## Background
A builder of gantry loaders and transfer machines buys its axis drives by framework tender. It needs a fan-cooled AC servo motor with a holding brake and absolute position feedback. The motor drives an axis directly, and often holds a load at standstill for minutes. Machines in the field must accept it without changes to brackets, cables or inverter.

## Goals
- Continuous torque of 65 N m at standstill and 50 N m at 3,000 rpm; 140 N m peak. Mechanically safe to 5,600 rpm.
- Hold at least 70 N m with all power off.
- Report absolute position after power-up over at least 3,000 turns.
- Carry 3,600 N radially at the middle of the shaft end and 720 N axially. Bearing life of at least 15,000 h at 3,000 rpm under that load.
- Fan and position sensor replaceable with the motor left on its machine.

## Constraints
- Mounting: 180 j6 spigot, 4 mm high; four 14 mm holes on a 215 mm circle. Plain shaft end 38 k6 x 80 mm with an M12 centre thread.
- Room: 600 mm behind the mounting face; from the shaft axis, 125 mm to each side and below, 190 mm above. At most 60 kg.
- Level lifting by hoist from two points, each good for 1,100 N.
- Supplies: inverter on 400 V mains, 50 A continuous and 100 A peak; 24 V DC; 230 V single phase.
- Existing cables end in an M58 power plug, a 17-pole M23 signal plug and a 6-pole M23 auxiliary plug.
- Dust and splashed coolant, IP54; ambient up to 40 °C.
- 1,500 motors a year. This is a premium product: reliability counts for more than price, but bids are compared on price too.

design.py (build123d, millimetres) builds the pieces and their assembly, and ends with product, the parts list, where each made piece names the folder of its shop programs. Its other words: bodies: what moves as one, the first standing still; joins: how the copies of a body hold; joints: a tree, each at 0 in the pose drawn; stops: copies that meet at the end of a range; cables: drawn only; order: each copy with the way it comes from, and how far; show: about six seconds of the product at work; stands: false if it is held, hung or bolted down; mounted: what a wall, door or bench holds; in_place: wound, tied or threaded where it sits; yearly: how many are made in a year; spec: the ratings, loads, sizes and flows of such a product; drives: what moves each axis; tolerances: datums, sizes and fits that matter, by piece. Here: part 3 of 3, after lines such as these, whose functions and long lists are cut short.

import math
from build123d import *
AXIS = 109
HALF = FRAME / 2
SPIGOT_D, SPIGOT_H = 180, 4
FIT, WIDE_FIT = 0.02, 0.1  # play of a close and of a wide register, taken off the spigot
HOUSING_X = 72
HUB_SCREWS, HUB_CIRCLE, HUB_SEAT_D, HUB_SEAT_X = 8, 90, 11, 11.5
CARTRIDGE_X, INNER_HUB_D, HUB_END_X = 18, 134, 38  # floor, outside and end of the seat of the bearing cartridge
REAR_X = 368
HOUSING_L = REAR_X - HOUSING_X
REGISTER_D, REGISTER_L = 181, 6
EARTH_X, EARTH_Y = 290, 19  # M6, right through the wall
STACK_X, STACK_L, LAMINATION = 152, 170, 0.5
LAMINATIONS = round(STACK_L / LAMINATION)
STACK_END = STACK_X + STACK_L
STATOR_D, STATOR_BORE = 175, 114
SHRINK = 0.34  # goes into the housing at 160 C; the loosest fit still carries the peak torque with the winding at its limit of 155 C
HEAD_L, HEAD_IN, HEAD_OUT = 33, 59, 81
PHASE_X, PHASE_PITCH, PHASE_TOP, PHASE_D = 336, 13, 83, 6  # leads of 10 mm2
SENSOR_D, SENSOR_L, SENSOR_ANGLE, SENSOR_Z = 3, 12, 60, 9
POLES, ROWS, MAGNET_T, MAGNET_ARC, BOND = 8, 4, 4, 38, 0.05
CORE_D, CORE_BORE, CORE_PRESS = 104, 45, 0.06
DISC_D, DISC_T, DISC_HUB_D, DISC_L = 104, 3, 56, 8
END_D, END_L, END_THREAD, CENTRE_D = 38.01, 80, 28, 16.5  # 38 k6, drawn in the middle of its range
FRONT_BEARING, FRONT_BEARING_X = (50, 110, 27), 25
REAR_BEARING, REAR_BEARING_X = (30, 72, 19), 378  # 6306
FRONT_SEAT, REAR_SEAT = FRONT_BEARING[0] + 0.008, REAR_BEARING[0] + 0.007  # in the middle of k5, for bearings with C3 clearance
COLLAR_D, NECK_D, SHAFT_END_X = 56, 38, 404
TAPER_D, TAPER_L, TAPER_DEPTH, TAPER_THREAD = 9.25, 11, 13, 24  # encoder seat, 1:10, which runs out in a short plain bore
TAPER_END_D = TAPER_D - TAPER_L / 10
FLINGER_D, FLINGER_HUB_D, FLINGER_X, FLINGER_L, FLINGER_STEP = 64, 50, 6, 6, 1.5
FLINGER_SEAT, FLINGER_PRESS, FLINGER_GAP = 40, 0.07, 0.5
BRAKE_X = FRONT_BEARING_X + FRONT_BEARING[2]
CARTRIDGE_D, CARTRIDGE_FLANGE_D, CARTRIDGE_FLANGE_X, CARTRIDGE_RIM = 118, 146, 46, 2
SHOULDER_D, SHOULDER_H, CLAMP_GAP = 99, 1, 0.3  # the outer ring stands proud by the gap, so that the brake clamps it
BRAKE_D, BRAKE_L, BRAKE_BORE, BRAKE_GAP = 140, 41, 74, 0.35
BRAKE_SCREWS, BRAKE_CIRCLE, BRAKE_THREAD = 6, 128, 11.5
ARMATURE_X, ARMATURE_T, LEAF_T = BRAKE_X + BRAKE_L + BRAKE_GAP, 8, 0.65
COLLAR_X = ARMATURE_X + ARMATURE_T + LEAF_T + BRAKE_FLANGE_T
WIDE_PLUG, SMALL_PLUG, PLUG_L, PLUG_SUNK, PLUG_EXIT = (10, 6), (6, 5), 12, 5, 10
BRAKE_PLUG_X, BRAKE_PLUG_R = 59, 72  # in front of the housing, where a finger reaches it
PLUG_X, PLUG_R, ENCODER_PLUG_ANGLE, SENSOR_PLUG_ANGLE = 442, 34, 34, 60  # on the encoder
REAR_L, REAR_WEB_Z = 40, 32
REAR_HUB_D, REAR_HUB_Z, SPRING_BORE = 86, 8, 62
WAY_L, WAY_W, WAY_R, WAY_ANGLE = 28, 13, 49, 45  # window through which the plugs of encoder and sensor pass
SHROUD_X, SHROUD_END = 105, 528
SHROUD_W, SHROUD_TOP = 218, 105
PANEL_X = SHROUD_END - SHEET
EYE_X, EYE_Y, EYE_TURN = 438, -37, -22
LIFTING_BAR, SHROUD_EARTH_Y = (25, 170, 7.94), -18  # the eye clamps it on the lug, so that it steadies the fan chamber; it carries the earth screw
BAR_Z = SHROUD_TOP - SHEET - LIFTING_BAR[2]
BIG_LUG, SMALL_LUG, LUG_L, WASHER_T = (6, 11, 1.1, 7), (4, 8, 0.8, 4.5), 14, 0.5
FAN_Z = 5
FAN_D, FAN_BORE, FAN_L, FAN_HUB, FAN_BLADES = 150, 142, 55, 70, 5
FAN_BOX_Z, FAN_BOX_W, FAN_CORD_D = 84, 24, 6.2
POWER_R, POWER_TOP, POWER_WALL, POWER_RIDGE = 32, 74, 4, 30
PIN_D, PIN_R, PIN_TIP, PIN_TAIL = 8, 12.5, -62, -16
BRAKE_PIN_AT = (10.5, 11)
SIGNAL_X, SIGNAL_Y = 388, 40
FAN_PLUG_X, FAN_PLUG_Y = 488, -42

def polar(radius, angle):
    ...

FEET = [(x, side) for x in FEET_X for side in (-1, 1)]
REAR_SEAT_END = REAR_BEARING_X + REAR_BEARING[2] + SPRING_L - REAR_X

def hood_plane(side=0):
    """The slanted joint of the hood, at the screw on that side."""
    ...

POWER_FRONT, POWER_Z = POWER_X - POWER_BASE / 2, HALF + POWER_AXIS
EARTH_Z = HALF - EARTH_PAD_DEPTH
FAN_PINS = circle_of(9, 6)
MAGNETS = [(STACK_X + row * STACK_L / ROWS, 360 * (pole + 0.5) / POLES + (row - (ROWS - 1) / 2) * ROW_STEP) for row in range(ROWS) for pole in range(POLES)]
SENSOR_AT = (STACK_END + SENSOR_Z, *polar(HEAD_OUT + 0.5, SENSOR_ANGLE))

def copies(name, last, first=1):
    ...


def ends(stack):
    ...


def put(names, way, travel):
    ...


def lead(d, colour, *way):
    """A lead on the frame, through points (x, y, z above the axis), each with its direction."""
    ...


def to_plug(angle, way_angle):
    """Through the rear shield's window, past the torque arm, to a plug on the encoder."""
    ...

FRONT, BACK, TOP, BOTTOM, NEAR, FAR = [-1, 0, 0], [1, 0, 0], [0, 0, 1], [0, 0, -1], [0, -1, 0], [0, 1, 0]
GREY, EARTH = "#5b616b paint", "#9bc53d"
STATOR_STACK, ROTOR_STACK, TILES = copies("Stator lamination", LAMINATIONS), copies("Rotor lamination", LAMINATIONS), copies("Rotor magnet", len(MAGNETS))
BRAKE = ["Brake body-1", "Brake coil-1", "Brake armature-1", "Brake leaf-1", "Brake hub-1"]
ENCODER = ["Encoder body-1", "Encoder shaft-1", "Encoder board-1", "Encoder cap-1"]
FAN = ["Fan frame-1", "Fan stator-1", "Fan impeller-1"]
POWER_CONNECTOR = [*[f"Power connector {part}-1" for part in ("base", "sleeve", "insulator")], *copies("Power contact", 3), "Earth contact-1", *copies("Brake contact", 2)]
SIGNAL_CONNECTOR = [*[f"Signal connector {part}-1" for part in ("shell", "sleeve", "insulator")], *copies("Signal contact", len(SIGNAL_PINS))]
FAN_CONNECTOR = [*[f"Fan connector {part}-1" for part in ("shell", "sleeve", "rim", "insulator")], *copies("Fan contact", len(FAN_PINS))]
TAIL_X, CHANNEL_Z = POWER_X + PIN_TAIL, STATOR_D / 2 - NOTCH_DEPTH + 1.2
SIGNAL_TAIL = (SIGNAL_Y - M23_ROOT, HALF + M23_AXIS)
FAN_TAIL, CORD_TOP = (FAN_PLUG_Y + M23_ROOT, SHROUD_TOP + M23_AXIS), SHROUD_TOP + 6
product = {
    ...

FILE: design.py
    "joins": [
        # such stacks are usually interlocked or welded; bonding varnish, baked under pressure
        *[[a, b, "glue"] for stack in (STATOR_STACK, ROTOR_STACK) for a, b in zip(stack, stack[1:])],
        *[[lamination, "Housing-1", "press"] for lamination in STATOR_STACK],  # shrunk in
        # every rotor lamination is tight on the shaft; only the first and the last are listed
        *[[name, "Shaft-1", "press"] for name in (*ends(ROTOR_STACK), *copies("Balancing disc", 2), "Flinger-1", "Front bearing inner ring-1", "Rear bearing inner ring-1")],
        # a tile is glued to all laminations under it, the bandage cures on all tiles, and resin binds the whole stator; one pair each is listed
        *[[tile, ROTOR_STACK[(2 * (k // POLES) + 1) * LAMINATIONS // (2 * ROWS)], "glue"] for k, tile in enumerate(TILES)],
        ["Bandage-1", TILES[0], "glue"],
        ["Slot insulation-1", STATOR_STACK[0], "glue"], ["Stator winding-1", "Slot insulation-1", "glue"], ["Temperature sensor-1", "Stator winding-1", "glue"],
        ["Rear retaining ring-1", "Shaft-1", "snap"],
        ["Brake plug-1", "Brake body-1", "press"], ["Encoder plug-1", "Encoder cap-1", "press"], ["Sensor plug-1", "Encoder cap-1", "press"],
        ["Top plate-1", "Shroud-1", "weld"], ["Rear panel-1", "Shroud-1", "weld"], ["Rear panel-1", "Top plate-1", "weld"],  # laser stitches, dressed flush
        *[[spacer, "Shroud-1", "weld"] for spacer in copies("Shroud spacer", 4)], ["Lifting bar-1", "Shroud-1", "weld"], ["Lifting bar-1", "Top plate-1", "weld"],
        *[[nut, "Shroud-1", "press"] for nut in copies("Clinch nut", 2)], *[[nut, "Top plate-1", "press"] for nut in copies("Clinch nut", 6, 3)],
        *[[strip, "Shroud-1", "glue"] for strip in copies("Foam strip", 2)],
        *[[rivet, "Housing-1", "press"] for rivet in copies("Drive rivet", 2)], ["Red cap-1", "Front shield-1", "press"],
        ["Brake coil-1", "Brake body-1", "glue"],  # potted
        # the connectors come with these parts screwed or clipped in
        ["Power connector insulator-1", "Power connector base-1", "press"], ["Power connector sleeve-1", "Power connector base-1", "press"],
        ["Fan connector rim-1", "Fan connector sleeve-1", "glue"],
        ["Warning label-1", "Shroud-1", "glue"], ["Warning label-2", "Power connector hood-1", "glue"], ["Airflow label-1", "Top plate-1", "glue"],
    ],
    "joints": [
        {"name": "shaft", "type": "hinge", "on": "frame", "moves": "rotor", "at": [FRONT_BEARING_X + FRONT_BEARING[2] / 2, 0, AXIS], "axis": BACK},
        {"name": "brake", "type": "slide", "on": "rotor", "moves": "armature", "at": [ARMATURE_X, 0, AXIS], "axis": FRONT, "range": [0, BRAKE_GAP]},
        {"name": "fan", "type": "hinge", "on": "frame", "moves": "impeller", "at": [PANEL_X - FAN_L / 2, 0, AXIS + FAN_Z], "axis": BACK},
    ],
    "stops": [{"joint": "brake", "at": 0, "between": ["Brake armature-1", "Brake leaf-1"]},
              {"joint": "brake", "at": BRAKE_GAP, "between": ["Brake armature-1", "Brake body-1"]}],

    "drives": [
        {"joint": "shaft", "by": ["Stator winding-1", TILES[0]], "rated": 50, "peak": 140, "speed": 5600 * 6, "brake": True},  # the rated torque holds up to 3000 rpm
        # the permanent magnet pulls, the coil cancels it, and the leaf draws back; "with" says only that the armature turns past the body
        {"joint": "brake", "by": ["Brake body-1", "Brake armature-1"], "rated": 4000, "peak": 4000, "speed": 7, "with": "shaft"},
        {"joint": "fan", "by": ["Fan stator-1", "Fan impeller-1"], "rated": 0.04, "peak": 0.06, "speed": 2800 * 6},  # 12 W at the wheel, of the 45 W that it draws
    ],
    # Rails, all from the cabinet:
    #   phases U, V, W from the inverter, 400 to 480 V, 35 A rated, 42 A at stall, 90 A peak: power connector, three leads of 10 mm2, winding; earth lead to the housing
    #   24 V 1.5 A from the inverter's brake output, which the stop circuit drops: the power connector's thin pins, two sleeved leads in the stator's top notch, laced to both heads, plug, brake coil
    #   5 V 0.2 A and the encoder input of the inverter: signal connector, screened lead, plug, encoder; its temperature input: the same lead, the encoder's second socket, plug, two leads to the sensor in the winding
    #   230 V 0.3 A, single phase: the fan connector's three upper pins, sheathed cord 3 x 0.75 mm2 through the sealing grommet, the fan's terminal box; earth goes on from there to the shroud's screw
    #   fuses and overload protection stand in the cabinet; the fan has its own thermal cut-out
    "cables": [
        *[lead(PHASE_D, colour, ((PHASE_X, k * PHASE_PITCH, PHASE_TOP), TOP), ((PHASE_X, k * PHASE_PITCH, POWER_Z + z - 28), TOP),
               ((PHASE_X - 28, k * PIN_R, POWER_Z + z), FRONT), ((TAIL_X, k * PIN_R, POWER_Z + z), FRONT))
          for k, z, colour in ((-1, 0, "black"), (0, PIN_R, "brown"), (1, 0, "grey"))],
        lead(5, EARTH, ((EARTH_X + LUG_L, EARTH_Y, EARTH_Z + 3.6), BACK), ((EARTH_X + LUG_L + 17, EARTH_Y / 2, HALF + 17.5), [0, -0.56, 0.83]),
             ((EARTH_X + LUG_L, 0, POWER_Z - PIN_R), FRONT), ((TAIL_X, 0, POWER_Z - PIN_R), FRONT)),
        *[lead(1.6, colour, ((BRAKE_PLUG_X + SMALL_PLUG[1] / 2, side * 1.2, BRAKE_PLUG_R + PLUG_EXIT), BACK), ((BRAKE_PLUG_X + 26, side * 1.2, CHANNEL_Z), BACK),
               ((STACK_END + 1, side * 1.2, CHANNEL_Z), BACK), ((STACK_END + 9, side * 5, HALF), TOP), ((STACK_END + 9, side * 6, POWER_Z - 10), TOP),
               ((TAIL_X + 12, side * BRAKE_PIN_AT[0], POWER_Z + BRAKE_PIN_AT[1]), FRONT), ((TAIL_X, side * BRAKE_PIN_AT[0], POWER_Z + BRAKE_PIN_AT[1]), FRONT))
          for side, colour in ((-1, "red"), (1, "blue"))],
        lead(4, "grey", ((SIGNAL_X, *SIGNAL_TAIL), FAR), ((SIGNAL_X, SIGNAL_Y + 1, HALF + 6), BOTTOM), ((SIGNAL_X, SIGNAL_Y, HALF - 40), BOTTOM),
             *to_plug(ENCODER_PLUG_ANGLE, WAY_ANGLE - 6)),
        *[lead(1.2, colour, ((SENSOR_AT[0] + SENSOR_L, *polar(HEAD_OUT + 0.5, SENSOR_ANGLE + turn / 2)), BACK), ((REAR_X - 10, *polar(HEAD_OUT + 0.5, SENSOR_ANGLE + turn / 2)), BACK),
               *to_plug(SENSOR_PLUG_ANGLE + turn, WAY_ANGLE + 8 + turn))
          for turn, colour in ((-1, "white"), (1, "brown"))],
        *[lead(1.8, colour, ((FAN_PLUG_X - across, FAN_TAIL[0], FAN_TAIL[1] - down), NEAR), ((FAN_PLUG_X + dx, FAN_PLUG_Y, CORD_TOP), BOTTOM))
          for (down, across), dx, colour in zip(FAN_PINS[2:5], (-2, 0, 2), (EARTH, "brown", "blue"))],
        lead(FAN_CORD_D, "black", ((FAN_PLUG_X, FAN_PLUG_Y, CORD_TOP), BOTTOM), ((FAN_PLUG_X, FAN_PLUG_Y, SHROUD_TOP - 3), BOTTOM),
             ((FAN_PLUG_X, FAN_PLUG_Y + 20, FAN_BOX_Z - 2), FAR), ((FAN_PLUG_X, -FAN_BOX_W / 2, FAN_BOX_Z - 2), FAR)),
        lead(1.8, EARTH, ((EYE_X + LUG_L, SHROUD_EARTH_Y, BAR_Z - 2.4), BACK), ((FAN_PLUG_X - 11, -6, FAN_BOX_Z + 2), BACK)),
    ],
    "order": [
        {"put": STATOR_STACK[:1]}, *[put(lamination, BACK, 5) for lamination in STATOR_STACK[1:]],
        # each liner is cut from the roll and pushed through its slot; the coils are wound on forms and pulled in
        {"put": ["Slot insulation-1"], "in_place": "threaded"}, {"put": ["Stator winding-1"], "in_place": "wound"}, put("Temperature sensor-1", BACK, 25),
        # the hot housing is lowered over the stator, whose notch holds the brake's leads
        put("Housing-1", FRONT, 260), put("Housing O-ring-1", FRONT, 10), put("Housing O-ring-2", BACK, 10),
        # the signal connector comes with its lead and plug, which are laid through the shield on the bench; the sensor's plug follows through the window
        {"group": "rear end", "steps": [{"put": ["Rear shield-1"]}, put("Wave spring-1", FRONT, 40),
                                        put("Connector O-ring-1", TOP, 10), put(SIGNAL_CONNECTOR, TOP, 15), put(copies("Flange screw, thread lock", 4), TOP, 45)]},
        put("@rear end", BACK, 45), put(copies("Shield screw", 8, 5), BACK, 65),
        {"group": "rotor", "steps": [
            {"put": ["Shaft-1"]}, put("Balancing disc-1", BACK, 300),
            # the rotor's stack is pressed on as one block
            *[put(lamination, BACK, SHAFT_END_X - STACK_X + 2 - k * LAMINATION) for k, lamination in enumerate(ROTOR_STACK)], put("Balancing disc-2", BACK, 90),
            *[put(tile, [0, *polar(1, angle)], 15) for tile, (_, angle) in zip(TILES, MAGNETS)], {"put": ["Bandage-1"], "in_place": "wound"},
            put(["Rear bearing inner ring-1", "Rear bearing outer ring-1"], BACK, 30), put("Rear retaining ring-1", BACK, 10),
            # the shim is picked to the measured brake; with the cartridge on, a feeler gauge checks the gap, which lies open all round
            put("Key-1", TOP, 12), put(BRAKE, FRONT, 195), put("Brake shim-1", FRONT, 140),
            put(["Front bearing inner ring-1", "Front bearing outer ring-1"], FRONT, 135), put("Lock nut, thread lock-1", FRONT, 110),
            # the shaft's rear end stands on the anvil while the flinger is pressed home; cartridge and front shield pass over it
            put("Flinger-1", FRONT, 95), put("Bearing cartridge-1", FRONT, 140), put(copies("Brake screw, thread lock", BRAKE_SCREWS), FRONT, 50)]},
        # a guide carries the rotor's drive end until the front shield is on; the brake is plugged in before that
        put("@rotor", FRONT, 345), put("Brake plug-1", TOP, 10),
        put("Front shield-1", FRONT, 155), put(copies("Shield screw", 4), FRONT, 100), put(copies("Hub screw, thread lock", HUB_SCREWS), FRONT, 35),
        # the encoder seats in its taper first, and the arm's slots are then screwed fast where they lie
        put("Torque arm-1", BACK, 30), put(copies("Arm screw, thread lock", 4), BACK, 35), put(ENCODER, BACK, 45), put("Encoder screw, thread lock-1", BACK, 70),
        put("Arm screw, thread lock-5", TOP, 15), put("Arm screw, thread lock-6", BOTTOM, 15),
        *[put(plug, [0, *polar(1, angle)], 10) for plug, angle in (("Encoder plug-1", ENCODER_PLUG_ANGLE), ("Sensor plug-1", SENSOR_PLUG_ANGLE))],
        {"group": "cover", "steps": [{"put": ["Encoder cover-1"]}, put("Cover O-ring-1", FRONT, 10)]},
        put("@cover", BACK, 45), put(copies("Cover screw", 4), BACK, 50),
        put("Earth lug-1", TOP, 10), put("Earth washer-1", TOP, 10), put("Earth screw-1", TOP, 15), put("Power connector gasket-1", TOP, 10),
        # the hood is off while the leads are laid in
        put([*POWER_CONNECTOR, "Power connector hood-1"], TOP, 20), put(copies("Connector screw", 4), TOP, 30), put(copies("Hood screw", 2), list(hood_plane().z_dir), 30),
        put("Type plate-1", NEAR, 10), put(copies("Drive rivet", 2), NEAR, 10),
        {"group": "shroud", "steps": [
            {"put": ["Shroud-1"]}, put(copies("Clinch nut", 2), BOTTOM, 10), *[put(f"Shroud spacer-{k}", [0, -side, 1], 20) for k, (_, side) in enumerate(FEET, 1)],
            put("Lifting bar-1", BOTTOM, 20),
            {"group": "top", "steps": [{"put": ["Top plate-1"]}, put(copies("Clinch nut", 6, 3), BOTTOM, 10)]}, put("@top", TOP, 15), put("Rear panel-1", BACK, 10),
            put("Rating plate-1", NEAR, 10), put(copies("Plate rivet", 4), NEAR, 10), put("Type plate-2", BACK, 10), put(copies("Plate rivet", 6, 5), BACK, 10),
            put("Shroud earth lug-1", BOTTOM, 10), put("Shroud earth washer-1", BOTTOM, 10), put("Shroud earth screw-1", BOTTOM, 15),
            put(FAN, FRONT, 430), put(copies("Fan screw, thread lock", 2), BACK, 15),
            put("Grommet-1", TOP, 10), put("Connector O-ring-2", TOP, 10), put(FAN_CONNECTOR, TOP, 15), put(copies("Flange screw, thread lock", 8, 5), TOP, 45), put(copies("Foam strip", 2), BOTTOM, 15)]},
        put("@shroud", BACK, 360), put("Lifting eye-1", TOP, 35), *[put(f"Shroud screw, thread lock-{k}", [0, side, -1], 30) for k, (_, side) in enumerate(FEET, 1)],
        put("Strap-1", TOP, 10), put(copies("Strap screw, thread lock", 2), TOP, 12), put("Red cap-1", TOP, 12),
        put("Warning label-1", NEAR, 10), put(["Warning label-2", "Airflow label-1"], TOP, 10),
    ],
    "show": [
        {"move": {"brake": BRAKE_GAP, "fan": 360}, "seconds": 0.5, "steady": True},
        {"move": {"brake": 0, "fan": 720}, "seconds": 0.5, "steady": True},
        {"move": {"shaft": 1080, "fan": 2520}, "seconds": 2.5},
        {"move": {"shaft": 360, "fan": 3960}, "seconds": 2},
        {"move": {"brake": BRAKE_GAP, "fan": 4320}, "seconds": 0.5, "steady": True},
    ],
    "tolerances": {
        "Front shield": {"general": "ISO 2768-mK", "datums": [[HALF - 2, 0, 0], [SPIGOT_D / 2, 0, -1]],
                         "features": [{"at": [SPIGOT_D / 2, 0, -1], "size": [-0.011, 0.014]},  # j6
                                      {"at": [CARTRIDGE_D / 2, 0, CARTRIDGE_X + 9], "size": "H7", "position": 0.04, "ra": 1.6},
                                      {"at": [REGISTER_D / 2, 0, HOUSING_X - REGISTER_L + 1], "size": "H7", "position": 0.04},
                                      {"at": [CARTRIDGE_D / 2 - 4, 0, CARTRIDGE_X], "place": 0.05}, {"at": [HALF - 1.5, 0, HOUSING_X], "place": 0.05}]},
        "Bearing cartridge": {"general": "ISO 2768-mK", "datums": [[CARTRIDGE_D / 2 - 4, 0, 0], [(CARTRIDGE_D - FIT) / 2, 0, 9]],
                              "features": [{"at": [(CARTRIDGE_D - FIT) / 2, 0, 9], "size": "h6"},
                                           {"at": [FRONT_BEARING[1] / 2, 0, FRONT_BEARING_X + 9 - CARTRIDGE_X], "size": "H6", "position": 0.03, "ra": 1.6},
                                           {"at": [BRAKE_D / 2 + FIT, 0, BRAKE_X + 0.5 - CARTRIDGE_X], "size": "H8"},
                                           {"at": [FRONT_BEARING[1] / 2 - 3, 0, FRONT_BEARING_X - CARTRIDGE_X], "place": 0.05},
                                           {"at": [0, BRAKE_CIRCLE / 2, BRAKE_X - CLAMP_GAP - CARTRIDGE_X], "place": 0.05}]},
        "Housing": {"general": "ISO 2768-mK", "datums": [[HALF - 2, 0, 0], [(REGISTER_D - WIDE_FIT) / 2, 0, -2]],
                    "features": [{"at": [STATOR_D / 2, 0, HOUSING_L / 2], "size": "H6", "position": 0.05, "ra": 1.6},
                                 *[{"at": [(REGISTER_D - WIDE_FIT) / 2, 0, z], "size": "js7", "position": 0.06} for z in (-2, HOUSING_L + 2)],
                                 {"at": [HALF - 2, 0, HOUSING_L], "place": 0.1}]},
        "Rear shield": {"general": "ISO 2768-mK", "datums": [[HALF - 2, 0, 0], [REGISTER_D / 2, 0, REGISTER_L - 1]],
                        "features": [{"at": [REGISTER_D / 2, 0, REGISTER_L - 1], "size": "H7"},
                                     {"at": [REAR_BEARING[1] / 2, 0, REAR_SEAT_END - 12], "size": "H7", "position": 0.03, "ra": 1.6},
                                     {"at": [SPRING_BORE / 2 + 2, 0, REAR_SEAT_END], "place": 0.05}, {"at": [0, -WAY_R, REAR_L], "place": 0.1}]},
        "Shaft": {"general": "ISO 2768-mK", "datums": [[COLLAR_D / 2 - 2, 0, COLLAR_X], [FRONT_SEAT / 2, 0, FRONT_BEARING_X + 9]],
                  "features": [{"at": [END_D / 2, 0, -END_L / 2], "size": [-0.008, 0.008], "position": 0.025, "ra": 0.8},  # k6, which is +0.002 to +0.018 on 38
                               {"at": [FLINGER_SEAT / 2, 0, FLINGER_X + 2], "size": "js6"},
                               {"at": [FRONT_SEAT / 2, 0, FRONT_BEARING_X + 9], "size": "js5", "ra": 0.4},
                               {"at": [(CORE_BORE + CORE_PRESS) / 2, 0, STACK_X + STACK_L / 2], "size": "js6", "position": 0.03, "ra": 0.8},
                               {"at": [REAR_SEAT / 2, 0, REAR_BEARING_X + 9], "size": "js5", "position": 0.02, "ra": 0.4},
                               # size and run-out of the encoder's taper, taken on its plain end, which is ground with it: 0.02 on the diameter is 0.2 along the shaft
                               {"at": [TAPER_END_D / 2, 0, SHAFT_END_X - TAPER_L - 1], "size": [-0.02, 0.02], "position": 0.02, "ra": 0.8},
                               {"at": [NECK_D / 2 - 2, 0, REAR_BEARING_X], "place": 0.1}, {"at": [REAR_SEAT / 2 - 4, 0, SHAFT_END_X], "place": 0.1}]},
        "Balancing disc": {"general": "ISO 2768-mK", "features": [{"at": [CORE_BORE / 2, 0, DISC_L / 2], "size": "H7"}]},
        "Flinger": {"general": "ISO 2768-mK", "features": [{"at": [(FLINGER_SEAT - FLINGER_PRESS) / 2, 0, FLINGER_L / 2], "size": "H7"}]},
        "Rotor lamination": {"general": "ISO 2768-mK", "features": [{"at": [CORE_BORE / 2, 0, LAMINATION / 2], "size": [-0.04, 0.04]}]},
        "Stator lamination": {"general": "ISO 2768-mK", "features": [{"at": [*polar((STATOR_D + SHRINK) / 2, 45), LAMINATION / 2], "size": [-0.065, 0.065]}]},
    },
    "stands": False, "mounted": ["Front shield-1"],
    "spec": {
        "size": [END_L + SHROUD_END, SHROUD_W, AXIS + HALF + POWER_TOP], "grams": 52000, "volts": 400, "watts": 15700, "ip": 54, "rpm": 3000, "ambient": 40,
        "mates": [["Front shield-1", "PCD 215"], ["Shaft-1", "M12"]],
        "loads": [{"on": "Shaft-1", "newtons": 3600, "way": BOTTOM, "at": [-END_L / 2, 0, AXIS]}, {"on": "Shaft-1", "newtons": 720, "way": BACK, "at": [-END_L, 0, AXIS]},
                  {"joint": "shaft", "newton_metres": 140}, {"on": "Lifting eye-1", "newtons": 1100, "way": TOP}],  # the eye bears twice the motor's weight
    },
}
